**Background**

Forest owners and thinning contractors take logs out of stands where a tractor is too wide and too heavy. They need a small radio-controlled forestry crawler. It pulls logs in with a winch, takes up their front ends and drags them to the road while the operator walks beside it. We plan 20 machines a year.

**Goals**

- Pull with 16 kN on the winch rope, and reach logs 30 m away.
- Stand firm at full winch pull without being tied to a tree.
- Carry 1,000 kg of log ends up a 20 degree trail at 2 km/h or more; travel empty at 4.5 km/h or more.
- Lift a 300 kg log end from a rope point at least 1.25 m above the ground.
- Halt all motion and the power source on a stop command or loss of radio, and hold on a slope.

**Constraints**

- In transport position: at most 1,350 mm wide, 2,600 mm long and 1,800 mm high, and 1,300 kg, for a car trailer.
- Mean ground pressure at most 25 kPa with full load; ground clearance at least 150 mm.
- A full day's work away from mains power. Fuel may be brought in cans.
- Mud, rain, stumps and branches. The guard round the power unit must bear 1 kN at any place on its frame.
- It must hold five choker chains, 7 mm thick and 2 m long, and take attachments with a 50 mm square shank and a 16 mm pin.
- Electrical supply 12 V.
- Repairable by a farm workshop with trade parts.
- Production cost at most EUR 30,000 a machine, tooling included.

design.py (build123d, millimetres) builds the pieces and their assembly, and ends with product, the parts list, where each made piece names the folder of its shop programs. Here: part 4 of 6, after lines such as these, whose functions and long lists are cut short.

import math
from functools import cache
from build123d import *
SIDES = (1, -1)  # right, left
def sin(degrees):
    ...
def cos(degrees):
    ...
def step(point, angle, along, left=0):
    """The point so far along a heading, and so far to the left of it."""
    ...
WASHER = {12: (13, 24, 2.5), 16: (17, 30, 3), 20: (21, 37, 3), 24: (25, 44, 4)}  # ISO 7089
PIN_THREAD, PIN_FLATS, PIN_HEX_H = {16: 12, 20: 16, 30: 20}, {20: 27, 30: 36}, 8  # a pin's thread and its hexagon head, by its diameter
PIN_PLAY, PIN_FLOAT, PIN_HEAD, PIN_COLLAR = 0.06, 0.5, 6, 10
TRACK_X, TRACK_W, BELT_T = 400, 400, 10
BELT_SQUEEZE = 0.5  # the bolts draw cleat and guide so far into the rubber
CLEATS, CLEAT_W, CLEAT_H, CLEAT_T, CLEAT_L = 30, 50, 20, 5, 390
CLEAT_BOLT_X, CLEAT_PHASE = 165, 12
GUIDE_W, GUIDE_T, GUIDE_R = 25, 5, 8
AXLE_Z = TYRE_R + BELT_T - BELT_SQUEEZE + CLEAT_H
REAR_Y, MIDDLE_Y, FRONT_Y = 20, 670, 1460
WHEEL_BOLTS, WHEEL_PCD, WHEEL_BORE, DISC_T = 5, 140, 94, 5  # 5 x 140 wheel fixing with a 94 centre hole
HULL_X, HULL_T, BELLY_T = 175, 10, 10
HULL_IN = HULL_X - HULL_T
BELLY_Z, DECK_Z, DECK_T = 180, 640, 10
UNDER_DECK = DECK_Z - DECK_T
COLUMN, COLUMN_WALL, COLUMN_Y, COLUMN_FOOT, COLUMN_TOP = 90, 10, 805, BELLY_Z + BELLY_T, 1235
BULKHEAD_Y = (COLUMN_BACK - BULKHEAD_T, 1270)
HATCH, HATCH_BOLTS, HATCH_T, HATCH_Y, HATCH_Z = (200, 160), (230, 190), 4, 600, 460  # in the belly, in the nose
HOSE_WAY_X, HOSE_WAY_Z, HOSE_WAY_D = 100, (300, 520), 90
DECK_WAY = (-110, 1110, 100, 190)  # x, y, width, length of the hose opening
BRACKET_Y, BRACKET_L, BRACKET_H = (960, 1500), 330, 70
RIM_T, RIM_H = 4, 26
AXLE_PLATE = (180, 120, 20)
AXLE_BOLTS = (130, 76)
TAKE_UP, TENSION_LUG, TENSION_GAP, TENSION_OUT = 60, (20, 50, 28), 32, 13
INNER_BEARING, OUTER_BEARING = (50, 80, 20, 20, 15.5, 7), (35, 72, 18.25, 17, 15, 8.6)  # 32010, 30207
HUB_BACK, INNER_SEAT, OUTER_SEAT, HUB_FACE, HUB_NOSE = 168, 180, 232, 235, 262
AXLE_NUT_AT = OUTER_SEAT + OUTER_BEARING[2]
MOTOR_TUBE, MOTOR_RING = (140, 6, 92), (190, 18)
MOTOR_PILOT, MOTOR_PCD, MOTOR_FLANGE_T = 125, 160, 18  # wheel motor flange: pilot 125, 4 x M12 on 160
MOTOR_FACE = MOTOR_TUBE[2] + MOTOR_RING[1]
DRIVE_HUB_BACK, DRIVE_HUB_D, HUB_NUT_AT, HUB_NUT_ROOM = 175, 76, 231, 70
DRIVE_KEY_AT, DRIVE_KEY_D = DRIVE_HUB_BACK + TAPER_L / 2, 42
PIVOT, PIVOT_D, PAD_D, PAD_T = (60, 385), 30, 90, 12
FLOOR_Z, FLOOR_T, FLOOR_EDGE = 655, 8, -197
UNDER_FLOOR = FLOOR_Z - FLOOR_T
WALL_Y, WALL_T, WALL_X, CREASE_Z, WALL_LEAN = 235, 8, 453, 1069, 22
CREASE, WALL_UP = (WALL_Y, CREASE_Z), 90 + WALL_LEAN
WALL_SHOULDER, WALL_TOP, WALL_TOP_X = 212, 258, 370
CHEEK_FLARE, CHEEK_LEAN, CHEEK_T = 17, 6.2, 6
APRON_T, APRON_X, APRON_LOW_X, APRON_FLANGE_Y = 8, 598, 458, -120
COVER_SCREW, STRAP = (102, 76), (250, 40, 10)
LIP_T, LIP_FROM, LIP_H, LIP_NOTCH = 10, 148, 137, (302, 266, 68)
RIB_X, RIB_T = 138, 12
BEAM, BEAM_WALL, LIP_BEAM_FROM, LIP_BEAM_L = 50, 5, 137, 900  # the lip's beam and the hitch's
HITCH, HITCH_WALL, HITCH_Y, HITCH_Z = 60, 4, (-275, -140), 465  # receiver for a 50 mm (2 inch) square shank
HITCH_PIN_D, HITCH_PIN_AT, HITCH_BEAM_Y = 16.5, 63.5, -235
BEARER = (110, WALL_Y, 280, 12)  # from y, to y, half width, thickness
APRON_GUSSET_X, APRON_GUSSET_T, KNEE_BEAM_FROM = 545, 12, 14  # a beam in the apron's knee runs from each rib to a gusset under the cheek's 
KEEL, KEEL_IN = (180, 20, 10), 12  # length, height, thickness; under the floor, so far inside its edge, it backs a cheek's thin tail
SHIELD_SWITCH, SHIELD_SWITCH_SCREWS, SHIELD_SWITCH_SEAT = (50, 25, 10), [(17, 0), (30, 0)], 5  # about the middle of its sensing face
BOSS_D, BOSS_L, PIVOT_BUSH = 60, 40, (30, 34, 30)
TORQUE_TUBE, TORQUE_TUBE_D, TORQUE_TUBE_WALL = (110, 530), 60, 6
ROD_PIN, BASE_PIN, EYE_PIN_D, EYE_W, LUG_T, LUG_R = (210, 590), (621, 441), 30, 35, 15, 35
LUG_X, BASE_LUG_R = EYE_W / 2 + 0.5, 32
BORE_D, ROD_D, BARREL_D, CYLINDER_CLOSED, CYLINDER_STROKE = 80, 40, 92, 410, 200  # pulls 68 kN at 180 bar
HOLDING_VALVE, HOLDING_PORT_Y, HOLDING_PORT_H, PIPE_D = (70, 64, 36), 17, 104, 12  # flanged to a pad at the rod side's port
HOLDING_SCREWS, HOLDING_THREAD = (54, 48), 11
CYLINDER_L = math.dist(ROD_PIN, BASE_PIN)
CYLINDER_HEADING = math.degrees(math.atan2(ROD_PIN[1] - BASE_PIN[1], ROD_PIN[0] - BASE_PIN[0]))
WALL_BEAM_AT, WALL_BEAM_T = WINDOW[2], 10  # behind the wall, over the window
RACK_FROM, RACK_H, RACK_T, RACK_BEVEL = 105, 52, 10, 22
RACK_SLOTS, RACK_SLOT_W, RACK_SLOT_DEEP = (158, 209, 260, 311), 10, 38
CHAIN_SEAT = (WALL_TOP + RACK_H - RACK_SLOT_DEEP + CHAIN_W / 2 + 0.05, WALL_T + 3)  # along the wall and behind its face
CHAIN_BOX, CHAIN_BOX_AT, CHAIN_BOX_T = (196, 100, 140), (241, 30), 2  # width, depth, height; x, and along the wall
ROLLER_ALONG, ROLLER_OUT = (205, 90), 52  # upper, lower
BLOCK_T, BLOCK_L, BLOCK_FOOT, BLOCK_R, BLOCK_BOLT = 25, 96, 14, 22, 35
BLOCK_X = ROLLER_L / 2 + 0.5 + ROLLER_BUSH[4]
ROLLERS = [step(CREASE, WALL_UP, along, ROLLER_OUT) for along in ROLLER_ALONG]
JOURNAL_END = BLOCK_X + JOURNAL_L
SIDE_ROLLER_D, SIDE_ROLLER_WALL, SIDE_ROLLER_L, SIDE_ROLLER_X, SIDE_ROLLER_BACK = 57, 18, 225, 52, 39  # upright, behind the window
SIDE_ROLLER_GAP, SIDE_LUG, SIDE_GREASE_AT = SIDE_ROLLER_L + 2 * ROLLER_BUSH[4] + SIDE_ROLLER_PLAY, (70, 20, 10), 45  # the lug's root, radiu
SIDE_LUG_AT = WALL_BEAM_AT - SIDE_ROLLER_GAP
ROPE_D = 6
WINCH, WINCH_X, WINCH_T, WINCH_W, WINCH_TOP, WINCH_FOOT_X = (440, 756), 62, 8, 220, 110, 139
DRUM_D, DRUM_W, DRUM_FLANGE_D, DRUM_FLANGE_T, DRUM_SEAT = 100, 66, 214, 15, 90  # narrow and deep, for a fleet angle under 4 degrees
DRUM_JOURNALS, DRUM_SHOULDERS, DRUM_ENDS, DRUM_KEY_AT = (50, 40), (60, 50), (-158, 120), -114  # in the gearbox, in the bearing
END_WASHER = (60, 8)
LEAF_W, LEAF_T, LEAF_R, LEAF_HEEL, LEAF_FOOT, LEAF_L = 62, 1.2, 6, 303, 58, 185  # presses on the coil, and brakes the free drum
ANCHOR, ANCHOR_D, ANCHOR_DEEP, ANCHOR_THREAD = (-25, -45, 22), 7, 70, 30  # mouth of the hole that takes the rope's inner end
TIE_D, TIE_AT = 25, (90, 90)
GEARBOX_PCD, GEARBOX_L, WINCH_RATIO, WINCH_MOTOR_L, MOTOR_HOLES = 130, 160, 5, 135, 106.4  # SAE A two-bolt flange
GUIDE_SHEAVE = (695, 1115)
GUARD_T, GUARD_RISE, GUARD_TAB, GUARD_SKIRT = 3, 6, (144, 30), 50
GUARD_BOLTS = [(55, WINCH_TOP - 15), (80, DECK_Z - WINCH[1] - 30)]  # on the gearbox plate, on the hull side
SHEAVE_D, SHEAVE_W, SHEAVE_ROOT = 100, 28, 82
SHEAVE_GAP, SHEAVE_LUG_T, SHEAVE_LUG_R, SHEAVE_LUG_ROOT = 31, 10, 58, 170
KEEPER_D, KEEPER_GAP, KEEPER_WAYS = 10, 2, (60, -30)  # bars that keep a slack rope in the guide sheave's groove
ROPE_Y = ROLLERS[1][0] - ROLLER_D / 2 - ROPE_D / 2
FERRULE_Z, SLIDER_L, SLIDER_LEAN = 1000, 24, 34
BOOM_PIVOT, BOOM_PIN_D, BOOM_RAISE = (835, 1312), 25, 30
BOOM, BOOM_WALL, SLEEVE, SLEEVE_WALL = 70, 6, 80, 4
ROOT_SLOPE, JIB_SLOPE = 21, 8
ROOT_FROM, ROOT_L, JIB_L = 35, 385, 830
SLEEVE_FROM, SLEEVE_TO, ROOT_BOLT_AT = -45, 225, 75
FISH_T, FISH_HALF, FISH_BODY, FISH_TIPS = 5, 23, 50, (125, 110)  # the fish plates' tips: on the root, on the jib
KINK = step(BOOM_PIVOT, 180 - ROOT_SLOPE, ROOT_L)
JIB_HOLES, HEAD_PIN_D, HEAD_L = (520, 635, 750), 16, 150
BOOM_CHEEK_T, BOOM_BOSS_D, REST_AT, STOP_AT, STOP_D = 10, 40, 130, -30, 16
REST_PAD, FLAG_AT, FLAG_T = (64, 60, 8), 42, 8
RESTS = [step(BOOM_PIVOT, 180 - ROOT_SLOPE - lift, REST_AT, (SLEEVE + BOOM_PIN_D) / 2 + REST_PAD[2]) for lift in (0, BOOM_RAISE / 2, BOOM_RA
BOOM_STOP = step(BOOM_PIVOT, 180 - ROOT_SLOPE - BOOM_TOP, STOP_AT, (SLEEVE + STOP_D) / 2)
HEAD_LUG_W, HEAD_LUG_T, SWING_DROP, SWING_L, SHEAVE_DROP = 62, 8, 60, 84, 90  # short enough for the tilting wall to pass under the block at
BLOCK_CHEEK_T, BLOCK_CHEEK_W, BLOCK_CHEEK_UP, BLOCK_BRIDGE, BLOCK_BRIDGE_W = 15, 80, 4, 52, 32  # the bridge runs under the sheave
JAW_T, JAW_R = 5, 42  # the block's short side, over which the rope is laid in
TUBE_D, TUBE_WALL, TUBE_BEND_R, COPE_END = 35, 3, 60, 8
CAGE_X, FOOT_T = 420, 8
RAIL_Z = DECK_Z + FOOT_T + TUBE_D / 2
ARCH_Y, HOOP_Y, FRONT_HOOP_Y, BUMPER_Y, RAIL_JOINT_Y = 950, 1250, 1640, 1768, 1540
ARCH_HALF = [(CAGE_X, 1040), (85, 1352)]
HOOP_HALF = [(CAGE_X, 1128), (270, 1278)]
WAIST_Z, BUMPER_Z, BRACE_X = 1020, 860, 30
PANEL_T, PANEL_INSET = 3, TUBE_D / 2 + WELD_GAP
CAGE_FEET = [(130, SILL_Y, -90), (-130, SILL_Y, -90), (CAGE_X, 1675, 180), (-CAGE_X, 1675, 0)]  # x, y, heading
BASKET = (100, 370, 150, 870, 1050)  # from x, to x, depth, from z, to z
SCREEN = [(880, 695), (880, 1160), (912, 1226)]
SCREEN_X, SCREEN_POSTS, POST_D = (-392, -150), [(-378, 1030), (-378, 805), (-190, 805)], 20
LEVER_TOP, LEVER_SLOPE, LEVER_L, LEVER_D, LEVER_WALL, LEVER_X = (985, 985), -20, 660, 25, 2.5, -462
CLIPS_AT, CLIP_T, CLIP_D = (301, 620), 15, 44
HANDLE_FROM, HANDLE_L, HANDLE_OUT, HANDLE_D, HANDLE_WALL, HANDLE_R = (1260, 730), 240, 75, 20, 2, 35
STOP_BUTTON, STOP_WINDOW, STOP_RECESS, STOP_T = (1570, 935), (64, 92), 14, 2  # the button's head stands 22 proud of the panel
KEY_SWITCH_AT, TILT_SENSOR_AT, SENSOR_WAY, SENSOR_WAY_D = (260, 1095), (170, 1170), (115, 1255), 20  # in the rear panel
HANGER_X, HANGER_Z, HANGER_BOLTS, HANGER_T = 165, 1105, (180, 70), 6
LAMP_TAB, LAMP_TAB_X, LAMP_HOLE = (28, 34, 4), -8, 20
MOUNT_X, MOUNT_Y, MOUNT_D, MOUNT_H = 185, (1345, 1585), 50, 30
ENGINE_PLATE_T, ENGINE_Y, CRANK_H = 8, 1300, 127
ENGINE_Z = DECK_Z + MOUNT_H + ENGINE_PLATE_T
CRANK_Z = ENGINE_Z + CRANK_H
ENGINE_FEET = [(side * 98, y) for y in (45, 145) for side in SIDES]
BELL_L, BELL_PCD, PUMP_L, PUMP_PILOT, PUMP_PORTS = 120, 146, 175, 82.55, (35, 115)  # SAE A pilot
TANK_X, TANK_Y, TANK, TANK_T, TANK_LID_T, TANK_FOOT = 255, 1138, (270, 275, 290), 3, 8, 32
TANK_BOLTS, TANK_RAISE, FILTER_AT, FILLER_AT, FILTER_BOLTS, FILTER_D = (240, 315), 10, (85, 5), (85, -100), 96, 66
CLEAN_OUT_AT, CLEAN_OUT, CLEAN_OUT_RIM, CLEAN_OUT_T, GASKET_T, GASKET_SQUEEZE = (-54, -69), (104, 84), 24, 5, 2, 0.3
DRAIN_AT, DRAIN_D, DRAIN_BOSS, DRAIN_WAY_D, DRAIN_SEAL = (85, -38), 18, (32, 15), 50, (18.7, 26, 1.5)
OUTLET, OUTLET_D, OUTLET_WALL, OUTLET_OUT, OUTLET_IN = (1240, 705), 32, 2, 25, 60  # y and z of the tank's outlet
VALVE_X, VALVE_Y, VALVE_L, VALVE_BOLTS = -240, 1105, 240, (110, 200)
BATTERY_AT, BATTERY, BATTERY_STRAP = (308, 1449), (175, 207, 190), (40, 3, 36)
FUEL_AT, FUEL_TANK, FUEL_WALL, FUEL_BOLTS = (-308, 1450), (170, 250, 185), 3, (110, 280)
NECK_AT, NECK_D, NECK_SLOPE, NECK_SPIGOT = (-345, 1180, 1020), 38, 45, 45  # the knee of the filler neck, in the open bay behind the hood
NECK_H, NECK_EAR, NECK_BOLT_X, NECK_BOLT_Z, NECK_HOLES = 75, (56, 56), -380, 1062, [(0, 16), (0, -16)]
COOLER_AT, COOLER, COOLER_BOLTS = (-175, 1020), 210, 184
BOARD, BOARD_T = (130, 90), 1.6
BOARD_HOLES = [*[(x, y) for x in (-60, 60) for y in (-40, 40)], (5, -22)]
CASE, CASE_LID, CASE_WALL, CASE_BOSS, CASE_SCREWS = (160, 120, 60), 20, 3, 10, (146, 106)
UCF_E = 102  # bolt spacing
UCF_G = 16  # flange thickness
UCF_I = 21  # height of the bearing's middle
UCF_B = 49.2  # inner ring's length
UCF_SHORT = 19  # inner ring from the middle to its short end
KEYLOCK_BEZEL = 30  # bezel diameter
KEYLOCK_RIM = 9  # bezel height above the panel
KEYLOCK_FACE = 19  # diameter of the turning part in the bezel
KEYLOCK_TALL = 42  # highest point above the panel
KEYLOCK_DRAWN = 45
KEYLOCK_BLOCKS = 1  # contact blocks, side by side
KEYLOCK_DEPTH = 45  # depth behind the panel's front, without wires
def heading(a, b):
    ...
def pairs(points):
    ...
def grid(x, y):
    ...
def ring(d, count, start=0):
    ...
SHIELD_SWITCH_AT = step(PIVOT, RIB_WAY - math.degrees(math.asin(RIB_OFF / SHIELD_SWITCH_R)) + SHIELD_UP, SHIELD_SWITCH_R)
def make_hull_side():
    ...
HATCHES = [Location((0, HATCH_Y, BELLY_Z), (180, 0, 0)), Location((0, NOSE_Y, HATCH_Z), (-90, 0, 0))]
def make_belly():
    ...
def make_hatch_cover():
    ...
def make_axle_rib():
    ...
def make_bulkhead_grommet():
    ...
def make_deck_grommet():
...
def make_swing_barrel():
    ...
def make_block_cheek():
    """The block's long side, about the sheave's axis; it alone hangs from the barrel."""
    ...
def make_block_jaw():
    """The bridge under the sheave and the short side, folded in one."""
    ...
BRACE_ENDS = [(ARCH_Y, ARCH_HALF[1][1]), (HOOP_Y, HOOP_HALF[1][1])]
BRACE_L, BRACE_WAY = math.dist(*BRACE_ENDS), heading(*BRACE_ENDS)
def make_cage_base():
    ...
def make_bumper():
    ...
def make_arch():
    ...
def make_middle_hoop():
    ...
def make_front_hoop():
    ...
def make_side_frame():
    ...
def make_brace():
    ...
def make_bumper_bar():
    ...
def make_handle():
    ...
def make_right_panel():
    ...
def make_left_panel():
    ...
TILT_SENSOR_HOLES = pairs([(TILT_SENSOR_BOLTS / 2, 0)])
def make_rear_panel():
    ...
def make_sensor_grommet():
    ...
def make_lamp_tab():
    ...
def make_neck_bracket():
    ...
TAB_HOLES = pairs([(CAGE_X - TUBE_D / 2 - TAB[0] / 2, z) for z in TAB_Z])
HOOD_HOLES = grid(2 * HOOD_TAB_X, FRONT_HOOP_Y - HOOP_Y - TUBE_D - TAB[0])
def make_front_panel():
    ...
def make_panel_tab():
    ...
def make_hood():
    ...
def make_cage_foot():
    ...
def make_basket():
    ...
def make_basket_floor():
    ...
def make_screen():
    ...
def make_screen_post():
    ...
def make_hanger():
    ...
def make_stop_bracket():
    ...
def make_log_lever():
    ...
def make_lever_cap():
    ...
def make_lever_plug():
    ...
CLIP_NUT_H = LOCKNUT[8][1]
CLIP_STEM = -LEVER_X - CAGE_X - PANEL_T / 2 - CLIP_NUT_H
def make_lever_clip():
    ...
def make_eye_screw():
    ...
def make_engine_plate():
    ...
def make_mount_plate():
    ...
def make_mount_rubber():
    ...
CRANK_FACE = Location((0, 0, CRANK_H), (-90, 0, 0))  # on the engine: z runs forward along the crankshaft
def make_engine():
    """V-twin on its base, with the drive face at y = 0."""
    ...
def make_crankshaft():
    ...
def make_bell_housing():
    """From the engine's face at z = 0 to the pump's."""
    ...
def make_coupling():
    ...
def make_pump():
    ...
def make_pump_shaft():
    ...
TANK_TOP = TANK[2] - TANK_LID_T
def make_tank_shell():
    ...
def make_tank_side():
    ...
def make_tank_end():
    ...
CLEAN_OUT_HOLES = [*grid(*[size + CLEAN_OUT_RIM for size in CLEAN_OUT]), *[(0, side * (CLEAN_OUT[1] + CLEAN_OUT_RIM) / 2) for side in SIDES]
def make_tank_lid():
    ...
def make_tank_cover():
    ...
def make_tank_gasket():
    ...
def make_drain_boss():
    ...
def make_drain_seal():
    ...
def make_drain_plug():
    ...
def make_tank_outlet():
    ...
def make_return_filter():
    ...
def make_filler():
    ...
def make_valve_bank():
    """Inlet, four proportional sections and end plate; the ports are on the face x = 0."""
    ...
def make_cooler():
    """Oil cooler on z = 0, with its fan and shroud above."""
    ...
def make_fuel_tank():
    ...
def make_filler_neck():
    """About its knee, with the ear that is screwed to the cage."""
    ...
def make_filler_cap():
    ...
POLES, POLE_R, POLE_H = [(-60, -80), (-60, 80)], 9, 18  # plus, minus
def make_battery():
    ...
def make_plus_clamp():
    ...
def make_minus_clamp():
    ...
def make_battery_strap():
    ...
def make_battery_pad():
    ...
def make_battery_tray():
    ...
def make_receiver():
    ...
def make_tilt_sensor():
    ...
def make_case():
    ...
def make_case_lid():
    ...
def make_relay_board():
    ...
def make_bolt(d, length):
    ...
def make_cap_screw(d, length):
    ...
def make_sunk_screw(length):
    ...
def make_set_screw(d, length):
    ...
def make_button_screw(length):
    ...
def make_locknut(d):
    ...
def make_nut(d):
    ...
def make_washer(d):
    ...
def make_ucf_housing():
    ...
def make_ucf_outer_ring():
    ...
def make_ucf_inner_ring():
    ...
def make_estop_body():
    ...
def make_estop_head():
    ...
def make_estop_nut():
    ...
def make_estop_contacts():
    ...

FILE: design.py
def make_keylock_head():
    with BuildPart() as head:
        with Locations((0, 0, KEYLOCK_RIM / 2)):
            Cylinder(KEYLOCK_BEZEL / 2, KEYLOCK_RIM)
        chamfer(head.edges().group_by(Axis.Z)[-1], 1.5)
        with Locations((0, 0, -8)):
            Cylinder(11, 16)  # M22 barrel through the panel
        with Locations((0, 11.5, -0.4 * PANEL_T)):
            Box(3, 2.4, 0.8 * PANEL_T)  # lug that sits in the hole's notch
        with Locations((0, 0, KEYLOCK_RIM / 2 + 1)):
            Cylinder(KEYLOCK_FACE / 2 + 0.15, KEYLOCK_RIM - 2, mode=Mode.SUBTRACT)  # pocket for the turning part
        with Locations((0, 0, -9)):
            Cylinder(8, 14, mode=Mode.SUBTRACT)
        with Locations((0, 0, -13)):
            Box(19, 4, 6, mode=Mode.SUBTRACT)  # keyways for the carrier
    return head.part


def make_keylock_nut():
    with BuildPart() as nut:
        with Locations((0, 0, -PANEL_T - 2.5)):
            Cylinder(14.3, 5)
            Cylinder(11, 5, mode=Mode.SUBTRACT)
            with PolarLocations(14.6, 12):
                Cylinder(1.2, 5, mode=Mode.SUBTRACT)  # grips for the ring spanner
    return nut.part


def make_keylock_lock():
    with BuildPart() as lock:
        with Locations((0, 0, KEYLOCK_RIM / 2 + 1.75)):
            Cylinder(KEYLOCK_FACE / 2, KEYLOCK_RIM - 0.5)
        chamfer(lock.edges().group_by(Axis.Z)[-1], 0.6)
        with Locations((0, 0, (KEYLOCK_RIM + KEYLOCK_TALL) / 2 - 6)):
            Box(2, 8, KEYLOCK_TALL - KEYLOCK_RIM - 12)  # the key's blade
        with BuildSketch(Plane.YZ):
            with Locations((0, KEYLOCK_TALL - 10)):
                RectangleRounded(24, 20, 7)
            with Locations((0, KEYLOCK_TALL - 5)):
                Circle(2.5, mode=Mode.SUBTRACT)  # for a key ring
        extrude(amount=1, both=True)
    return lock.part.rotate(Axis.Z, KEYLOCK_DRAWN)


def make_keylock_contacts():
    deep = KEYLOCK_DEPTH - 20
    with BuildPart() as block:
        with Locations((0, 0, -18)):
            Box(30, 34, 4)  # carrier on the barrel's end
        with Locations((0, 0, -13.5)):
            Cylinder(8, 5)
            Box(18.8, 4, 5)  # its keyed spigot
        with Locations((0, 0, -20 - deep / 2)):
            with GridLocations(20, 1, KEYLOCK_BLOCKS, 1):
                Box(9.8, 40, deep)
        with Locations((0, 0, -KEYLOCK_DEPTH)):
            with GridLocations(20, 30, KEYLOCK_BLOCKS, 2):
                Cylinder(3.3, 8, mode=Mode.SUBTRACT)
        with Locations((0, 0, -KEYLOCK_DEPTH + 3)):
            with GridLocations(20, 30, KEYLOCK_BLOCKS, 2):
                Cylinder(2.9, 2)  # terminal screws
                with Locations((0, 0, -1)):
                    Box(5, 0.8, 1.2, mode=Mode.SUBTRACT)
        with Locations((0, 0, -KEYLOCK_DEPTH + 8)):
            with GridLocations(20, 40, KEYLOCK_BLOCKS, 2):
                Box(5, 8, 4, mode=Mode.SUBTRACT)  # wire entries
    return block.part


# ==== places

def across(x, y, z, side=1):
    """A place whose z points out to that side of the machine, with y up."""
    return Plane((x, y, z), x_dir=(0, side, 0), z_dir=(side, 0, 0)).location


def along(x, point, angle):
    """A place whose y runs from a point (y, z) at an angle."""
    return Location((x, *point), (angle, 0, 0))


def up(z):
    return Pos(0, 0, z)


def behind_wall(x, high, back=0):
    """A place so far up the upper wall and behind its face; z runs up the wall and y back."""
    return along(x, step(CREASE, WALL_UP, high, -back), WALL_LEAN)


def on(place, points, z=0):
    return [place * Pos(x, y, z) for x, y in points]


FLIP, ABOUT_TURN = Rot(180, 0, 0), Rot(0, 0, 180)
DECK = up(DECK_Z)
STATIONS = [across(side * HULL_X, y, AXLE_Z, side) for y in (REAR_Y, MIDDLE_Y, FRONT_Y) for side in SIDES]
FREE, DRIVEN = STATIONS[:4], STATIONS[4:]
TENSIONERS = [place * turn * Pos(AXLE_PLATE[0] / 2, 0, 0) for place, turn in zip(STATIONS, (Pos(), ABOUT_TURN))]
TRACKS = [Pos(side * TRACK_X, REAR_Y, AXLE_Z) for side in SIDES]
CLEAT_SEATS = [track * belt_place(run) for track in TRACKS for run in CLEAT_RUNS]
SPLICE_SEATS, INSIDE_BELT = [track * belt_place(SPLICE_RUN) for track in TRACKS], up(2 * BELT_SQUEEZE - BELT_T) * FLIP
GUIDE_SEATS = [seat * INSIDE_BELT for seat in CLEAT_SEATS]
CYLINDER = Plane((0, *BASE_PIN), x_dir=(0, cos(CYLINDER_HEADING), sin(CYLINDER_HEADING)), z_dir=(0, -sin(CYLINDER_HEADING), cos(CYLINDER_HEADING))).location
WALL = UPPER_WALL.location
SHIELD_SWITCH_PLACE = across(-HULL_IN, *SHIELD_SWITCH_AT)
ROLLER_BLOCKS = on(WALL, pairs([(BLOCK_X + BLOCK_T / 2, at) for at in ROLLER_ALONG]))
SIDE_ROLLERS = [behind_wall(side * SIDE_ROLLER_X, SIDE_LUG_AT + (SIDE_ROLLER_GAP - SIDE_ROLLER_L) / 2, SIDE_ROLLER_BACK) for side in SIDES]
CHAIN_AT = step(CREASE, WALL_UP, CHAIN_SEAT[0], -CHAIN_SEAT[1])
ROPE_END = Pos(0, ROPE_Y, FERRULE_Z)
WINCH_AT, DRUM = Pos(0, *WINCH), across(0, *WINCH)
GEARBOX, FLANGE_BEARING = across(-WINCH_X - WINCH_T, *WINCH, -1), across(WINCH_X + WINCH_T, *WINCH)
WINCH_MOTOR = GEARBOX * up(GEARBOX_L) * Rot(0, 0, 90)
LOAD_PIN = across(COLUMN / 2 + BOOM_CHEEK_T, *BOOM_PIVOT)
BOOM_FOOT, JIB = along(0, BOOM_PIVOT, 180 - ROOT_SLOPE), along(0, KINK, 180 - JIB_SLOPE)
HEAD = JIB * Pos(0, JIB_HOLES[-1], 0)
SWING, BLOCK = HEAD * up(SWING_DROP) * Rot(-90, 0, 0), HEAD * up(SWING_DROP + SHEAVE_DROP)
SHEAVES = [across(0, *GUIDE_SHEAVE), across(*BLOCK.position)]
ENGINE = Pos(0, ENGINE_Y, ENGINE_Z)
BELL = Location((0, ENGINE_Y, CRANK_Z), (90, 0, 0))
PUMP = BELL * up(BELL_L)
TANK_AT = Pos(TANK_X, TANK_Y, DECK_Z + TANK_RAISE)
TANK_LID = TANK_AT * up(TANK[2])
TANK_COVER, DRAIN = TANK_LID * Pos(*CLEAN_OUT_AT, GASKET_T - GASKET_SQUEEZE), TANK_AT * Pos(*DRAIN_AT, -DRAIN_BOSS[1])
VALVES = Pos(VALVE_X, VALVE_Y, DECK_Z)
BATTERY_SEAT, FUEL_SEAT = Pos(*BATTERY_AT, DECK_Z + BATTERY_STRAP[1]), Pos(*FUEL_AT, DECK_Z)
COOLER_SEAT, TILT_SENSOR_SEAT = [Location((x, ARCH_Y + PANEL_T / 2, z), (-90, 0, 0)) for x, z in (COOLER_AT, TILT_SENSOR_AT)]
KEY_SWITCH_SEAT, SENSOR_WAY_SEAT = [Location((x, ARCH_Y - PANEL_T / 2, z), (90, 0, 0)) for x, z in (KEY_SWITCH_AT, SENSOR_WAY)]
NECK_SEAT, HOOD = Location((NECK_BOLT_X, HOOP_Y - HANGER_T / 2, NECK_BOLT_Z), (90, 0, 0)), Pos(0, (HOOP_Y + FRONT_HOOP_Y) / 2, 0)
RECEIVER_SEAT, CASE_SEAT = [Location((side * HANGER_X, HOOP_Y - HANGER_T / 2, HANGER_Z), (90, 0, 0)) for side in SIDES]
STOP_SEAT = across(CAGE_X - PANEL_T / 2 - STOP_RECESS, *STOP_BUTTON)
LEVER = along(LEVER_X, LEVER_TOP, LEVER_SLOPE - 90)
CLIPS = [LEVER * up(at) * FLIP for at in CLIPS_AT]
POSTS = [Location((x, SCREEN[0][0] + PANEL_T, z), (90, 0, 0)) for x, z in SCREEN_POSTS]
BASKET_AT = Pos((BASKET[0] + BASKET[1]) / 2, ARCH_Y - PANEL_T / 2, BASKET[3])

# each pin by the middle of its grip; z points to its head
PIN_MIDDLES = {"Pivot pin": [across(0, *PIVOT, -1)], "Cylinder pin": [across(0, *BASE_PIN, -1), across(0, *ROD_PIN, -1)], "Sheave pin": [SHEAVES[0] * FLIP, SHEAVES[1] * FLIP * up((BLOCK_CHEEK_T - JAW_T) / 2)],
               "Roller pin": [place * up(SIDE_ROLLER_L / 2) for place in SIDE_ROLLERS], "Swing pin": [SWING], "Boom pin": [across(0, *RESTS[0])], "Head pin": [across(*HEAD.position, -1)]}


def meshed(rim):
    """A tyre's place on its rim, with a groove of its tread over the nearest guide."""
    guide = min(((rim.inverse() * seat).position for seat in GUIDE_SEATS), key=lambda at: round(at.length))
    return rim * Rot(0, 0, heading((0, 0), tuple(guide)))


def clip_place(name):
    return pin_heads(name)[0] * up(-clip_hole(*HAND_PINS[name])[1])


def pin_heads(name):
    return [middle * up({**PINS, **HAND_PINS}[name][1] / 2) for middle in PIN_MIDDLES[name]]


def pin_tails(*names, washer=False):
    return [middle * FLIP * up(PINS[name][1] / 2 + PIN_FLOAT + washer * WASHER[PIN_THREAD[PINS[name][0]]][2]) for name in names for middle in PIN_MIDDLES[name]]


PLACES = {}


def put(name, piece, *places):
    """The copies of a piece; their places are kept for the order of assembly."""
    PLACES[name] = places or (Pos(),)
    return [place * piece for place in PLACES[name]]


if __name__ == "__main__":
    assembly = Compound(children=[
        *put("Hull side", make_hull_side(), Pos(HULL_IN, 0, 0), Pos(-HULL_X, 0, 0)),  # Hull side
        *put("Belly", make_belly()),  # Belly
        *put("Bulkhead", make_bulkhead(), *[Pos(0, y, 0) for y in BULKHEAD_Y]),  # Bulkhead
        *put("Axle rib", make_axle_rib(), Pos(0, REAR_Y, 0)),  # Axle rib
        *put("Hatch cover", make_hatch_cover(), *HATCHES),  # Hatch cover
        *put("Hatch bolt", make_bolt(8, 16), *[p for hatch in HATCHES for p in on(hatch, grid(*HATCH_BOLTS), HATCH_T)]),  # Hatch bolt
        *put("Bulkhead grommet", make_bulkhead_grommet(), *[Location((-HOSE_WAY_X, y, z), (-90, 0, 0)) for y, z in zip(BULKHEAD_Y, HOSE_WAY_Z)]),  # Bulkhead grommet
        *put("Deck grommet", make_deck_grommet(), Pos(*DECK_WAY[:2], UNDER_DECK)),  # Deck grommet
        *put("Deck", make_deck(), DECK),  # Deck
        *put("Fender rim", make_fender_rim(), *[up(DECK_Z - RIM_H / 2) * Rot(0, turn, 0) for turn in (0, 180)]),  # Fender rim
        *put("Fender bracket", make_fender_bracket(), *[Location((side * HULL_X, y, UNDER_DECK), 90 - 90 * side) for y in BRACKET_Y for side in SIDES]),  # Fender bracket
        *put("Column", make_column(), along(0, (COLUMN_Y, COLUMN_FOOT), 90)),  # Column
        *put("Column gusset", make_column_gusset(), *[Location((side * COLUMN / 2, COLUMN_Y, DECK_Z), 90 - 90 * side) for side in SIDES]),  # Column gusset
        *put("Boom cheek", make_boom_cheek(), Pos(COLUMN / 2, 0, 0), Pos(-COLUMN / 2 - BOOM_CHEEK_T, 0, 0)),  # Boom cheek
        *put("Boom stop", make_boom_stop(), across(0, *BOOM_STOP)),  # Boom stop
        *put("Cylinder lug", make_cylinder_lug(), Pos(LUG_X, *BASE_PIN), Pos(-LUG_X - LUG_T, *BASE_PIN)),  # Cylinder lug
        *put("Sheave lug", make_sheave_lug(), Pos(SHEAVE_GAP / 2, *GUIDE_SHEAVE), Pos(-SHEAVE_GAP / 2 - SHEAVE_LUG_T, *GUIDE_SHEAVE)),  # Sheave lug
        *put("Rope keeper", make_rope_keeper(), *[across(0, *step(GUIDE_SHEAVE, way, (SHEAVE_D + KEEPER_D) / 2 + KEEPER_GAP)) for way in KEEPER_WAYS]),  # Rope keeper
        *put("Pivot pad", make_pivot_pad(), *[across(side * HULL_X, *PIVOT, side) for side in SIDES]),  # Pivot pad
        *put("Tension lug", make_tension_lug(), *[place * Pos(TENSION_GAP, 0, 0) for place in TENSIONERS]),  # Tension lug
        *put("Shield switch", make_shield_switch(), SHIELD_SWITCH_PLACE),  # Shield switch
        *put("Switch screw", make_cap_screw(4, 12), *on(SHIELD_SWITCH_PLACE, SHIELD_SWITCH_SCREWS, SHIELD_SWITCH_SEAT)),  # Switch screw
        *put("Motor tube", make_motor_tube(), *DRIVEN),  # Motor tube
        *put("Motor ring", make_motor_ring(), *[place * up(MOTOR_TUBE[2]) for place in DRIVEN]),  # Motor ring
        *put("Axle plate", make_axle_plate(), *FREE),  # Axle plate
        *put("Stub axle", make_stub_axle(), *FREE),  # Stub axle
        *put("Axle bolt", make_bolt(12, 50), *[p for place in FREE for p in on(place, grid(*AXLE_BOLTS), AXLE_PLATE[2])]),  # Axle bolt
        *put("Axle washer", make_washer(12), *[p * FLIP for place in FREE for p in on(place, grid(*AXLE_BOLTS), -HULL_T)]),  # Axle washer
        *put("Axle nut", make_locknut(12), *[p * FLIP for place in FREE for p in on(place, grid(*AXLE_BOLTS), -HULL_T - WASHER[12][2])]),  # Axle nut
        *put("Tension screw", make_bolt(12, 100), *[place * Location((100, 0, TENSION_OUT), (0, 90, 0)) for place in TENSIONERS]),  # Tension screw
        *put("Tension nut", make_nut(12), *[place * Location((TENSION_GAP + TENSION_LUG[0], 0, TENSION_OUT), (0, 90, 0)) for place in TENSIONERS]),  # Tension nut
        *put("Free hub", make_free_hub(), *FREE),  # Free hub
        *put("Inner cup", make_bearing_cup(INNER_BEARING), *[place * up(INNER_SEAT + INNER_BEARING[2]) * FLIP for place in FREE]),  # Inner cup
        *put("Inner cone", make_bearing_cone(INNER_BEARING), *PLACES["Inner cup"]),  # Inner cone
        *put("Outer cup", make_bearing_cup(OUTER_BEARING), *[place * up(OUTER_SEAT) for place in FREE]),  # Outer cup
        *put("Outer cone", make_bearing_cone(OUTER_BEARING), *PLACES["Outer cup"]),  # Outer cone
        *put("Hub seal", make_hub_seal(), *[place * up(HUB_BACK + 1) for place in FREE]),  # Hub seal
        *put("Bearing washer", make_washer(24), *[place * up(AXLE_NUT_AT) for place in FREE]),  # Bearing washer
        *put("Bearing nut", make_locknut(24), *[place * up(AXLE_NUT_AT + WASHER[24][2]) for place in FREE]),  # Bearing nut
        *put("Hub cap", make_hub_cap(), *[place * up(HUB_NOSE) for place in FREE]),  # Hub cap
        *put("Track motor", make_track_motor(), *DRIVEN),  # Track motor
        *put("Track motor shaft", make_track_motor_shaft(), *DRIVEN),  # Track motor shaft
        *put("Motor screw", make_cap_screw(12, 35), *[p for place in DRIVEN for p in on(place, ring(MOTOR_PCD, 4, 45), MOTOR_FACE + MOTOR_FLANGE_T)]),  # Motor screw
        *put("Key", make_key(), *[place * up(DRIVE_KEY_AT) for place in DRIVEN]),  # Key
        *put("Drive hub", make_drive_hub(), *DRIVEN),  # Drive hub
        *put("Hub nut", make_hub_nut(), *[place * up(HUB_NUT_AT) for place in DRIVEN]),  # Hub nut
        *put("Rim", make_rim(), *[place * up(TRACK_X - HULL_X) for place in STATIONS]),  # Rim
        *put("Tyre", make_tyre(), *[meshed(rim) for rim in PLACES["Rim"]]),  # Tyre
        *put("Wheel bolt", make_wheel_bolt(), *[p for place in STATIONS for p in on(place, ring(WHEEL_PCD, WHEEL_BOLTS), HUB_FACE + DISC_T)]),  # Wheel bolt
        *put("Belt", make_belt(), *TRACKS),  # Belt
        *put("Splice plate", make_splice_plate(), *[seat * INSIDE_BELT for seat in SPLICE_SEATS]),  # Splice plate
        *put("Splice cover", make_splice_cover(), *SPLICE_SEATS),  # Splice cover
        *put("Cleat", make_cleat(), *CLEAT_SEATS),  # Cleat
        *put("Guide", make_guide(), *[seat * up(GUIDE_T / 2) for seat in GUIDE_SEATS]),  # Guide
        *put("Cleat bolt", make_bolt(8, 35), *[p for seat in CLEAT_SEATS for p in on(seat, pairs([(CLEAT_BOLT_X, 0)]), CLEAT_T)]),  # Cleat bolt
        *put("Cleat nut", make_locknut(8), *[p for seat in GUIDE_SEATS for p in on(seat, pairs([(CLEAT_BOLT_X, 0)]), GUIDE_T)]),  # Cleat nut
        *put("Apron", make_apron()),  # Apron
        *put("Lip", make_lip(), LOWER_FACET.location * Pos(0, LIP_FROM, 0)),  # Lip
        *put("Rib", make_rib(), Pos(RIB_X, 0, 0), Pos(-RIB_X - RIB_T, 0, 0)),  # Rib
        *put("Knee beam", make_knee_beam(), *[UPPER_FACET.location * Location((0, KNEE_BEAM_FROM + BEAM / 2, APRON_T + BEAM / 2), -side * 90) for side in SIDES]),  # Knee beam
        *put("Apron gusset", make_apron_gusset(), *[Pos(side * APRON_GUSSET_X, 0, 0) for side in SIDES]),  # Apron gusset
        *put("Lip beam", make_lip_beam(), LOWER_FACET.location * Location((0, LIP_BEAM_FROM + BEAM / 2, APRON_T + BEAM / 2), 90)),  # Lip beam
        *put("Hitch beam", make_hitch_beam(), Location((0, HITCH_BEAM_Y, HITCH_Z + (HITCH + BEAM) / 2), 90)),  # Hitch beam
        *put("Hitch tube", make_hitch_tube(), up(HITCH_Z)),  # Hitch tube
        *put("Bearer", make_bearer(), up(UNDER_FLOOR)),  # Bearer
        *put("Pivot boss", make_pivot_boss(), *[across(side * (HULL_IN - 1 - BOSS_L), *PIVOT, side) for side in SIDES]),  # Pivot boss
        *put("Pivot bush", make_bush(*PIVOT_BUSH), *[place * up(BOSS_L - PIVOT_BUSH[2] - 1) for place in PLACES["Pivot boss"]]),  # Pivot bush
        *put("Torque tube", make_torque_tube(), across(-RIB_X, *TORQUE_TUBE)),  # Torque tube
        *put("Tilt lever", make_tilt_lever(), Pos(LUG_X, 0, 0), Pos(-LUG_X - LUG_T, 0, 0)),  # Tilt lever
        *put("Hitch cover", make_hitch_cover()),  # Hitch cover
        *put("Cover strap", make_cover_strap(), LOWER_FACET.location * Pos(0, COVER_SCREW[1], APRON_T)),  # Cover strap
        *put("Cover screw", make_sunk_screw(20), *COVER_SCREW_PLACES),  # Cover screw
        *put("Floor", make_floor(), up(FLOOR_Z)),  # Floor
        *put("Floor screw", make_sunk_screw(35), *on(up(FLOOR_Z), APRON_SCREWS + BEARER_SCREWS)),  # Floor screw
        *put("Floor nut", make_locknut(10), *[p * FLIP for p in on(up(UNDER_FLOOR - APRON_T), APRON_SCREWS) + on(up(UNDER_FLOOR - BEARER[3]), BEARER_SCREWS)]),  # Floor nut
        *put("Floor keel", make_floor_keel(), *[Location((side * (cheek_x(KEEL_Y, FLOOR_Z) - KEEL_IN), KEEL_Y, UNDER_FLOOR), side * CHEEK_FLARE) for side in SIDES]),  # Floor keel
        *put("Ear bolt", make_bolt(12, 40), *on(up(FLOOR_Z), EAR_BOLTS)),  # Ear bolt
        *put("Ear nut", make_locknut(12), *[p * FLIP for p in on(up(UNDER_FLOOR - BEARER[3]), EAR_BOLTS)]),  # Ear nut
        *put("Wall", make_wall()),  # Wall
        *put("Upper wall", make_upper_wall(), WALL),  # Upper wall
        *put("Cheek", make_cheek(), cheek_plane(1).location, cheek_plane(-1).location * up(-CHEEK_T)),  # Cheek
        *put("Wall beam", make_wall_beam(), behind_wall(0, WALL_BEAM_AT)),  # Wall beam
        *put("Rack", make_rack(), *[WALL * Location((0, WALL_TOP, -WALL_T - RACK_T / 2), (0, turn, 0)) for turn in (0, 180)]),  # Rack
        *put("Chain box", make_chain_box(), *[behind_wall(side * CHAIN_BOX_AT[0], CHAIN_BOX_AT[1], WALL_T) for side in SIDES]),  # Chain box
        *put("Roller lug", make_roller_lug(), *[across(*behind_wall(side * SIDE_ROLLER_X, SIDE_LUG_AT - SIDE_LUG[2], SIDE_ROLLER_BACK).position) * Rot(0, 0, WALL_UP) for side in SIDES]),  # Roller lug
        *put("Roller block", make_roller_block(), *ROLLER_BLOCKS),  # Roller block

        *put("Roller bush", make_roller_bush(), *[across(side * BLOCK_X, *at, -side) for at in ROLLERS for side in SIDES], *[place * end for place in SIDE_ROLLERS for end in (FLIP, up(SIDE_ROLLER_L))]),  # Roller bush
        *put("Upper roller", make_roller(), across(0, *ROLLERS[0])),  # Upper roller
        *put("Lower roller", make_roller(), across(0, *ROLLERS[1])),  # Lower roller
        *put("Side roller", make_side_roller(), *SIDE_ROLLERS),  # Side roller
        *put("Roller pin", make_roller_pin(), *pin_heads("Roller pin")),  # Roller pin
        *put("Roller washer", make_washer(16), *pin_tails("Roller pin")),  # Roller washer
        *put("Roller nut", make_locknut(16), *pin_tails("Roller pin", washer=True)),  # Roller nut
        *put("Grease nipple", make_grease_nipple(), *[across(side * JOURNAL_END, *at, side) for at in ROLLERS for side in SIDES], *[head * up(PIN_HEX_H) for head in PLACES["Roller pin"]]),  # Grease nipple
        *put("Block screw", make_cap_screw(10, 35), *on(WALL, BLOCK_BOLTS, BLOCK_FOOT)),  # Block screw
        *put("Block nut", make_locknut(10), *[p * FLIP for p in on(WALL, BLOCK_BOLTS[2:], -WALL_T)]),  # Block nut
        *put("Left choker", make_choker(2, 0), Pos(-RACK_SLOTS[3], *CHAIN_AT)),  # Left choker
        *put("Right choker", make_choker(2, 180), Pos(RACK_SLOTS[2], *CHAIN_AT)),  # Right choker
        *put("Inner choker", make_choker(3, -90), *[Pos(side * RACK_SLOTS[0], *CHAIN_AT) for side in SIDES]),  # Inner choker
        *put("Long choker", make_choker(5, -90), Pos(RACK_SLOTS[3], *CHAIN_AT)),  # Long choker
        *put("Rope eye", make_rope_eye(), ROPE_END * Rot(0, 0, -45)),  # Rope eye
        *put("Rope hook", make_rope_hook(), ROPE_END * Location((0, 0, -68.3), -145)),  # Rope hook
        *put("Hook latch", make_hook_latch(), *PLACES["Rope hook"]),  # Hook latch
        *put("Lower slider", make_slider(), ROPE_END * Rot(0, 0, 25)),  # Lower slider
        *put("Second slider", make_slider(), ROPE_END * Location((0, 0, SLIDER_L), 115)),  # Second slider
        *put("Third slider", make_slider(), ROPE_END * Location((0, 0, 2 * SLIDER_L), 60)),  # Third slider
        *put("Upper slider", make_slider(), ROPE_END * Location((0, 0, 3 * SLIDER_L), -55)),  # Upper slider
        *put("Cylinder barrel", make_cylinder_barrel(), CYLINDER),  # Cylinder barrel
        *put("Holding valve", make_holding_valve(), CYLINDER),  # Holding valve
        *put("Holding screw", make_cap_screw(6, 45), *on(CYLINDER * VALVE_PAD, grid(*HOLDING_SCREWS), HOLDING_VALVE[2])),  # Holding screw
        *put("Cylinder rod", make_cylinder_rod(), CYLINDER * Pos(CYLINDER_L - CYLINDER_CLOSED, 0, 0)),  # Cylinder rod
        *put("Pivot pin", make_pivot_pin(), *pin_heads("Pivot pin")),  # Pivot pin
        *put("Pivot washer", make_washer(20), *pin_tails("Pivot pin")),  # Pivot washer
        *put("Pivot nut", make_locknut(20), *pin_tails("Pivot pin", washer=True)),  # Pivot nut
        *put("Cylinder pin", make_cylinder_pin(), *pin_heads("Cylinder pin")),  # Cylinder pin
        *put("Cylinder washer", make_washer(20), *pin_tails("Cylinder pin")),  # Cylinder washer
        *put("Cylinder nut", make_locknut(20), *pin_tails("Cylinder pin", washer=True)),  # Cylinder nut
        *put("Sheave pin", make_sheave_pin(), *pin_heads("Sheave pin")),  # Sheave pin
        *put("Sheave washer", make_washer(16), *pin_tails("Sheave pin")),  # Sheave washer
        *put("Sheave nut", make_locknut(16), *pin_tails("Sheave pin", washer=True)),  # Sheave nut
        *put("Load pin", make_load_pin(), LOAD_PIN),  # Load pin
        *put("Flag bolt", make_bolt(8, 16), LOAD_PIN * Pos(-FLAG_AT, 0, FLAG_T)),  # Flag bolt
        *put("Boom pin", make_boom_pin(), *pin_heads("Boom pin")),  # Boom pin
        *put("Boom clip", make_r_clip(BOOM_PIN_D), clip_place("Boom pin")),  # Boom clip
        *put("Head pin", make_head_pin(), *pin_heads("Head pin")),  # Head pin
        *put("Head clip", make_r_clip(HEAD_PIN_D), clip_place("Head pin")),  # Head clip
        *put("Root bolt", make_bolt(16, 100), BOOM_FOOT * Pos(0, ROOT_BOLT_AT, -SLEEVE / 2) * FLIP),  # Root bolt
        *put("Root nut", make_locknut(16), BOOM_FOOT * Pos(0, ROOT_BOLT_AT, SLEEVE / 2)),  # Root nut
        *put("Swing pin", make_swing_pin(), *pin_heads("Swing pin")),  # Swing pin
        *put("Head washer", make_washer(12), *pin_tails("Swing pin")),  # Head washer
        *put("Head nut", make_locknut(12), *pin_tails("Swing pin", washer=True)),  # Head nut
        *put("Gearbox plate", make_gearbox_plate(), WINCH_AT * ABOUT_TURN),  # Gearbox plate
        *put("Bearing plate", make_bearing_plate(), WINCH_AT),  # Bearing plate
        *put("Tie bar", make_tie_bar(), *on(DRUM, pairs([TIE_AT]))),  # Tie bar
        *put("Tie bolt", make_bolt(10, 30), *on(GEARBOX, pairs([TIE_AT])), *on(FLANGE_BEARING, pairs([TIE_AT]))),  # Tie bolt
        *put("Drum core", make_drum_core(), DRUM),  # Drum core
        *put("Drum flange", make_drum_flange(), DRUM * up(DRUM_W / 2), DRUM * up(-DRUM_W / 2 - DRUM_FLANGE_T)),  # Drum flange
        *put("Drum key", make_drum_key(), DRUM * up(DRUM_KEY_AT)),  # Drum key
        *put("Rope coil", make_rope_coil(), DRUM),  # Rope coil
        *put("Rope screw", make_set_screw(10, 20), DRUM * ANCHOR_SCREW * up(20 - DRUM_D / 2 - ANCHOR[0] + ROPE_D / 2)),  # Rope screw
        *put("Pressure leaf", make_pressure_leaf(), DECK),  # Pressure leaf
        *put("Leaf bolt", make_bolt(8, 12), *on(DECK, LEAF_HOLES, LEAF_T)),  # Leaf bolt
        *put("Gearbox", make_gearbox(), GEARBOX),  # Gearbox
        *put("Planet carrier", make_gearbox_carrier(), GEARBOX * ABOUT_TURN),  # Planet carrier
        *put("Sun shaft", make_gearbox_sun(), GEARBOX * Rot(0, 0, 90)),  # Sun shaft
        *put("Clutch lever", make_clutch_lever(), GEARBOX * CLUTCH_SEAT),  # Clutch lever
        *put("Gearbox bolt", make_bolt(10, 25), *[p * FLIP for p in on(GEARBOX, ring(GEARBOX_PCD, 6), -WINCH_T)]),  # Gearbox bolt
        *put("Winch motor", make_winch_motor(), WINCH_MOTOR),  # Winch motor
        *put("Winch motor shaft", make_winch_motor_shaft(), WINCH_MOTOR),  # Winch motor shaft
        *put("Winch motor screw", make_cap_screw(12, 35), *on(WINCH_MOTOR, ring(MOTOR_HOLES, 2), 16)),  # Winch motor screw
        *put("Bearing housing", make_ucf_housing(), FLANGE_BEARING),  # Bearing housing
        *put("Bearing outer ring", make_ucf_outer_ring(), FLANGE_BEARING),  # Bearing outer ring
        *put("Bearing inner ring", make_ucf_inner_ring(), FLANGE_BEARING),  # Bearing inner ring
        *put("Bearing bolt", make_bolt(14, 45), *[p * FLIP for p in on(FLANGE_BEARING, grid(UCF_E, UCF_E), -WINCH_T)]),  # Bearing bolt
        *put("Housing nut", make_locknut(14), *on(FLANGE_BEARING, grid(UCF_E, UCF_E), UCF_G)),  # Housing nut
        *put("Hub washer", make_hub_washer(), FLANGE_BEARING * up(UCF_I - UCF_SHORT + UCF_B)),  # Hub washer
        *put("Hub bolt", make_bolt(12, 35), PLACES["Hub washer"][0] * up(END_WASHER[1])),  # Hub bolt
        *put("Winch bolt", make_bolt(12, 35), *on(DECK, WINCH_FOOT_HOLES, WINCH_T)),  # Winch bolt
        *put("Winch nut", make_locknut(12), *[p * FLIP for p in on(DECK, WINCH_FOOT_HOLES, -DECK_T)]),  # Winch nut
        *put("Winch guard", make_winch_guard(), WINCH_AT),  # Winch guard
        *put("Guard bolt", make_bolt(8, 12), *on(GEARBOX, pairs(GUARD_BOLTS[:1]), GUARD_T), *on(across(HULL_X, *WINCH), pairs(GUARD_BOLTS[1:]), GUARD_T)),  # Guard bolt
        *put("Sheave", make_sheave(), *SHEAVES),  # Sheave
        *put("Sheave outer ring", make_sheave_ring(), *SHEAVES),  # Sheave outer ring
        *put("Sheave inner ring", make_sheave_race(), *SHEAVES),  # Sheave inner ring
        *put("Boom sleeve", make_boom_sleeve(), BOOM_FOOT),  # Boom sleeve
        *put("Sleeve collar", make_sleeve_collar(), BOOM_FOOT * Pos(0, SLEEVE_TO, 0)),  # Sleeve collar
        *put("Rest pad", make_rest_pad(), BOOM_FOOT * Pos(0, REST_AT, SLEEVE / 2)),  # Rest pad
        *put("Boom boss", make_boom_boss(), across(0, *BOOM_PIVOT)),  # Boom boss
        *put("Boom root", make_boom_root(), BOOM_FOOT),  # Boom root
        *put("Jib", make_jib(), JIB),  # Jib
        *put("Fish plate", make_fish_plate(), Pos(BOOM / 2, *KINK), Pos(-BOOM / 2 - FISH_T, *KINK)),  # Fish plate
        *put("Jib plug", make_jib_plug(), JIB * Pos(0, JIB_L, 0)),  # Jib plug
        *put("Head sleeve", make_head_sleeve(), HEAD),  # Head sleeve
        *put("Head lug", make_head_lug(), *[HEAD * Pos(0, side * (SWING_L / 2 + 1 + HEAD_LUG_T / 2), SWING_DROP) for side in SIDES]),  # Head lug
        *put("Swing barrel", make_swing_barrel(), SWING),  # Swing barrel
        *put("Block cheek", make_block_cheek(), BLOCK * Pos(-SHEAVE_GAP / 2 - BLOCK_CHEEK_T, 0, 0)),  # Block cheek
        *put("Block jaw", make_block_jaw(), BLOCK),  # Block jaw
        *put("Cage base", make_cage_base()),  # Cage base
        *put("Bumper", make_bumper(), *[Pos(side * CAGE_X, 0, 0) for side in SIDES]),  # Bumper
        *put("Bumper bar", make_bumper_bar(), Pos(0, BUMPER_Y, (RAIL_Z + BUMPER_Z) / 2)),  # Bumper bar
        *put("Arch", make_arch(), Pos(0, ARCH_Y, 0)),  # Arch
        *put("Middle hoop", make_middle_hoop(), Pos(0, HOOP_Y, 0)),  # Middle hoop
        *put("Front hoop", make_front_hoop(), Pos(0, FRONT_HOOP_Y, 0)),  # Front hoop
        *put("Side frame", make_side_frame(), *PLACES["Bumper"]),  # Side frame
        *put("Brace", make_brace(), *[across(side * BRACE_X, *step(BRACE_ENDS[0], BRACE_WAY, BRACE_L / 2)) * Rot(0, 0, BRACE_WAY) for side in SIDES]),  # Brace
        *put("Right panel", make_right_panel(), Pos(CAGE_X, 0, 0)),  # Right panel
        *put("Left panel", make_left_panel(), Pos(-CAGE_X, 0, 0)),  # Left panel
        *put("Rear panel", make_rear_panel(), Pos(0, ARCH_Y, 0)),  # Rear panel
        *put("Front panel", make_front_panel(), Pos(0, FRONT_HOOP_Y, 0)),  # Front panel
        *put("Panel tab", make_panel_tab(), *[Location((x, FRONT_HOOP_Y - PANEL_T / 2, z), (-90, 0, 0)) for x, z in TAB_HOLES], *[p * Rot(0, 0, 90) for p in on(HOOD, HOOD_HOLES, HOOP_HALF[1][1] - PANEL_T / 2)]),  # Panel tab
        *put("Panel bolt", make_bolt(8, 12), *[tab * up(PANEL_T) for tab in PLACES["Panel tab"]]),  # Panel bolt
        *put("Hood", make_hood(), HOOD),  # Hood
        *put("Lamp tab", make_lamp_tab(), Pos(LAMP_TAB_X, ARCH_Y, ARCH_HALF[1][1] + TUBE_D / 2)),  # Lamp tab
        *put("Neck bracket", make_neck_bracket(), Pos(NECK_BOLT_X, HOOP_Y, NECK_BOLT_Z)),  # Neck bracket
        *put("Cage foot", make_cage_foot(), *[Location((x, y, DECK_Z), way) for x, y, way in CAGE_FEET]),  # Cage foot
        *put("Cage bolt", make_bolt(8, 20), *on(DECK, CAGE_HOLES, FOOT_T)),  # Cage bolt
        *put("Handle", make_handle(), along(CAGE_X + PANEL_T / 2, HANDLE_FROM, 45)),  # Handle
        *put("Basket", make_basket(), BASKET_AT),  # Basket
        *put("Basket floor", make_basket_floor(), BASKET_AT),  # Basket floor
        *put("Screen post", make_screen_post(), *POSTS),  # Screen post
        *put("Screen", make_screen()),  # Screen
        *put("Screen screw", make_button_screw(16), *[post * up(PANEL_T) for post in POSTS]),  # Screen screw
        *put("Hanger", make_hanger(), *[Pos(side * HANGER_X, HOOP_Y, HANGER_Z) for side in SIDES]),  # Hanger
        *put("Stop bracket", make_stop_bracket(), STOP_SEAT),  # Stop bracket
        *put("Lever clip", make_lever_clip(), *CLIPS),  # Lever clip
        *put("Clip nut", make_nut(8), *[clip * Location((CLIP_STEM, 0, 0), (0, 90, 0)) for clip in CLIPS]),  # Clip nut
        *put("Clip bolt", make_bolt(8, 20), *[nut * up(CLIP_NUT_H + PANEL_T) for nut in PLACES["Clip nut"]]),  # Clip bolt
        *put("Eye screw", make_eye_screw(), *[clip * Location((0, LEVER_D / 2 + 16, 0), (-90, 0, 0)) for clip in CLIPS[:1]]),  # Eye screw
        *put("Log lever", make_log_lever(), LEVER),  # Log lever
        *put("Lever cap", make_lever_cap(), LEVER),  # Lever cap
        *put("Lever plug", make_lever_plug(), LEVER * up(LEVER_L)),  # Lever plug
        *put("Mount foot", make_mount_plate(), *on(DECK, MOUNT_HOLES)),  # Mount foot
        *put("Mount rubber", make_mount_rubber(), *PLACES["Mount foot"]),  # Mount rubber
        *put("Mount head", make_mount_plate(), *[p * FLIP for p in on(DECK, MOUNT_HOLES, MOUNT_H)]),  # Mount head
        *put("Mount nut", make_locknut(10), *on(up(ENGINE_Z), MOUNT_HOLES)),  # Mount nut
        *put("Engine plate", make_engine_plate(), ENGINE),  # Engine plate
        *put("Engine", make_engine(), ENGINE),  # Engine
        *put("Crankshaft", make_crankshaft(), ENGINE * CRANK_FACE),  # Crankshaft
        *put("Engine bolt", make_bolt(10, 25), *[p * FLIP for p in on(ENGINE, ENGINE_FEET, -ENGINE_PLATE_T)]),  # Engine bolt
        *put("Bell housing", make_bell_housing(), BELL),  # Bell housing
        *put("Bell screw", make_cap_screw(8, 25), *on(BELL, ring(BELL_PCD, 4, 45), 12)),  # Bell screw
        *put("Coupling", make_coupling(), BELL),  # Coupling
        *put("Pump", make_pump(), PUMP),  # Pump
        *put("Pump shaft", make_pump_shaft(), PUMP),  # Pump shaft
        *put("Pump screw", make_cap_screw(10, 30), *on(PUMP, ring(MOTOR_HOLES, 2, 90), 14)),  # Pump screw
        *put("Tank shell", make_tank_shell(), TANK_AT),  # Tank shell
        *put("Tank side", make_tank_side(), TANK_AT * Pos(TANK[0] / 2, 0, TANK_T)),  # Tank side
        *put("Tank end", make_tank_end(), TANK_AT, TANK_AT * ABOUT_TURN),  # Tank end
        *put("Tank lid", make_tank_lid(), TANK_AT * up(TANK_TOP)),  # Tank lid
        *put("Tank outlet", make_tank_outlet(), across(TANK_X - TANK[0] / 2 - OUTLET_OUT, *OUTLET)),  # Tank outlet
        *put("Tank gasket", make_tank_gasket(), TANK_LID * Pos(*CLEAN_OUT_AT, -GASKET_SQUEEZE / 2)),  # Tank gasket
        *put("Tank cover", make_tank_cover(), TANK_COVER),  # Tank cover
        *put("Tank bolt", make_bolt(6, 16), *on(TANK_COVER, CLEAN_OUT_HOLES, CLEAN_OUT_T)),  # Tank bolt
        *put("Drain boss", make_drain_boss(), DRAIN),  # Drain boss
        *put("Drain seal", make_drain_seal(), DRAIN * FLIP),  # Drain seal
        *put("Drain plug", make_drain_plug(), DRAIN * FLIP * up(DRAIN_SEAL[2])),  # Drain plug
        *put("Return filter", make_return_filter(), *on(TANK_LID, [FILTER_AT])),  # Return filter
        *put("Filter bolt", make_bolt(8, 20), *on(TANK_LID, about(FILTER_AT, ring(FILTER_BOLTS, 2, 90)), 10)),  # Filter bolt
        *put("Filler", make_filler(), *on(TANK_LID, [FILLER_AT])),  # Filler
        *put("Valve bank", make_valve_bank(), VALVES),  # Valve bank
        *put("Fuel tank", make_fuel_tank(), FUEL_SEAT),  # Fuel tank
        *put("Filler neck", make_filler_neck(), Pos(NECK_AT)),  # Filler neck
        *put("Filler cap", make_filler_cap(), Pos(NECK_AT) * up(NECK_H)),  # Filler cap
        *put("Battery tray", make_battery_tray(), BATTERY_SEAT),  # Battery tray
        *put("Battery", make_battery(), BATTERY_SEAT),  # Battery
        *put("Battery strap", make_battery_strap(), BATTERY_SEAT),  # Battery strap
        *put("Battery pad", make_battery_pad(), BATTERY_SEAT * up(BATTERY[2])),  # Battery pad
        *put("Plus clamp", make_plus_clamp(), *on(BATTERY_SEAT, POLES[:1], BATTERY[2])),  # Plus clamp
        *put("Minus clamp", make_minus_clamp(), *on(BATTERY_SEAT, POLES[1:], BATTERY[2])),  # Minus clamp
        *put("Deck bolt", make_bolt(8, 16), *on(DECK, TANK_HOLES + FUEL_HOLES, TANK_T), *on(DECK, BATTERY_HOLES, 2 * BATTERY_STRAP[1]), *on(DECK, VALVE_HOLES, 8)),  # Deck bolt
        *put("Oil cooler", make_cooler(), COOLER_SEAT),  # Oil cooler
        *put("Cooler bolt", make_bolt(6, 16), *[p * FLIP for p in on(COOLER_SEAT, grid(COOLER_BOLTS, COOLER_BOLTS), -PANEL_T)]),  # Cooler bolt
        *put("Receiver", make_receiver(), RECEIVER_SEAT),  # Receiver
        *put("Tilt sensor", make_tilt_sensor(), TILT_SENSOR_SEAT),  # Tilt sensor
        *put("Sensor bolt", make_bolt(6, 16), *[p * FLIP for p in on(TILT_SENSOR_SEAT, TILT_SENSOR_HOLES, -PANEL_T)]),  # Sensor bolt
        *put("Sensor grommet", make_sensor_grommet(), SENSOR_WAY_SEAT * up(-PANEL_T)),  # Sensor grommet
        *put("Control case", make_case(), CASE_SEAT),  # Control case
        *put("Case lid", make_case_lid(), CASE_SEAT * up(CASE[2])),  # Case lid
        *put("Relay board", make_relay_board(), CASE_SEAT * up(CASE_BOSS)),  # Relay board
        *put("Board screw", make_cap_screw(3, 8), *on(CASE_SEAT, BOARD_HOLES, CASE_BOSS + BOARD_T)),  # Board screw
        *put("Lid screw", make_cap_screw(4, 30), *on(CASE_SEAT, grid(*CASE_SCREWS), CASE[2] + CASE_LID)),  # Lid screw
        *put("Hanger screw", make_cap_screw(6, 10), *[p for seat in (RECEIVER_SEAT, CASE_SEAT) for p in on(seat, grid(*HANGER_BOLTS), CASE_WALL)], *on(NECK_SEAT, NECK_HOLES, CASE_WALL)),  # Hanger screw
        *put("Stop button body", make_estop_body(), STOP_SEAT),  # Stop button body
        *put("Stop button head", make_estop_head(), STOP_SEAT),  # Stop button head
        *put("Stop button nut", make_estop_nut(), STOP_SEAT),  # Stop button nut
        *put("Stop contacts", make_estop_contacts(), STOP_SEAT),  # Stop contacts
        *put("Key switch head", make_keylock_head(), KEY_SWITCH_SEAT),  # Key switch head
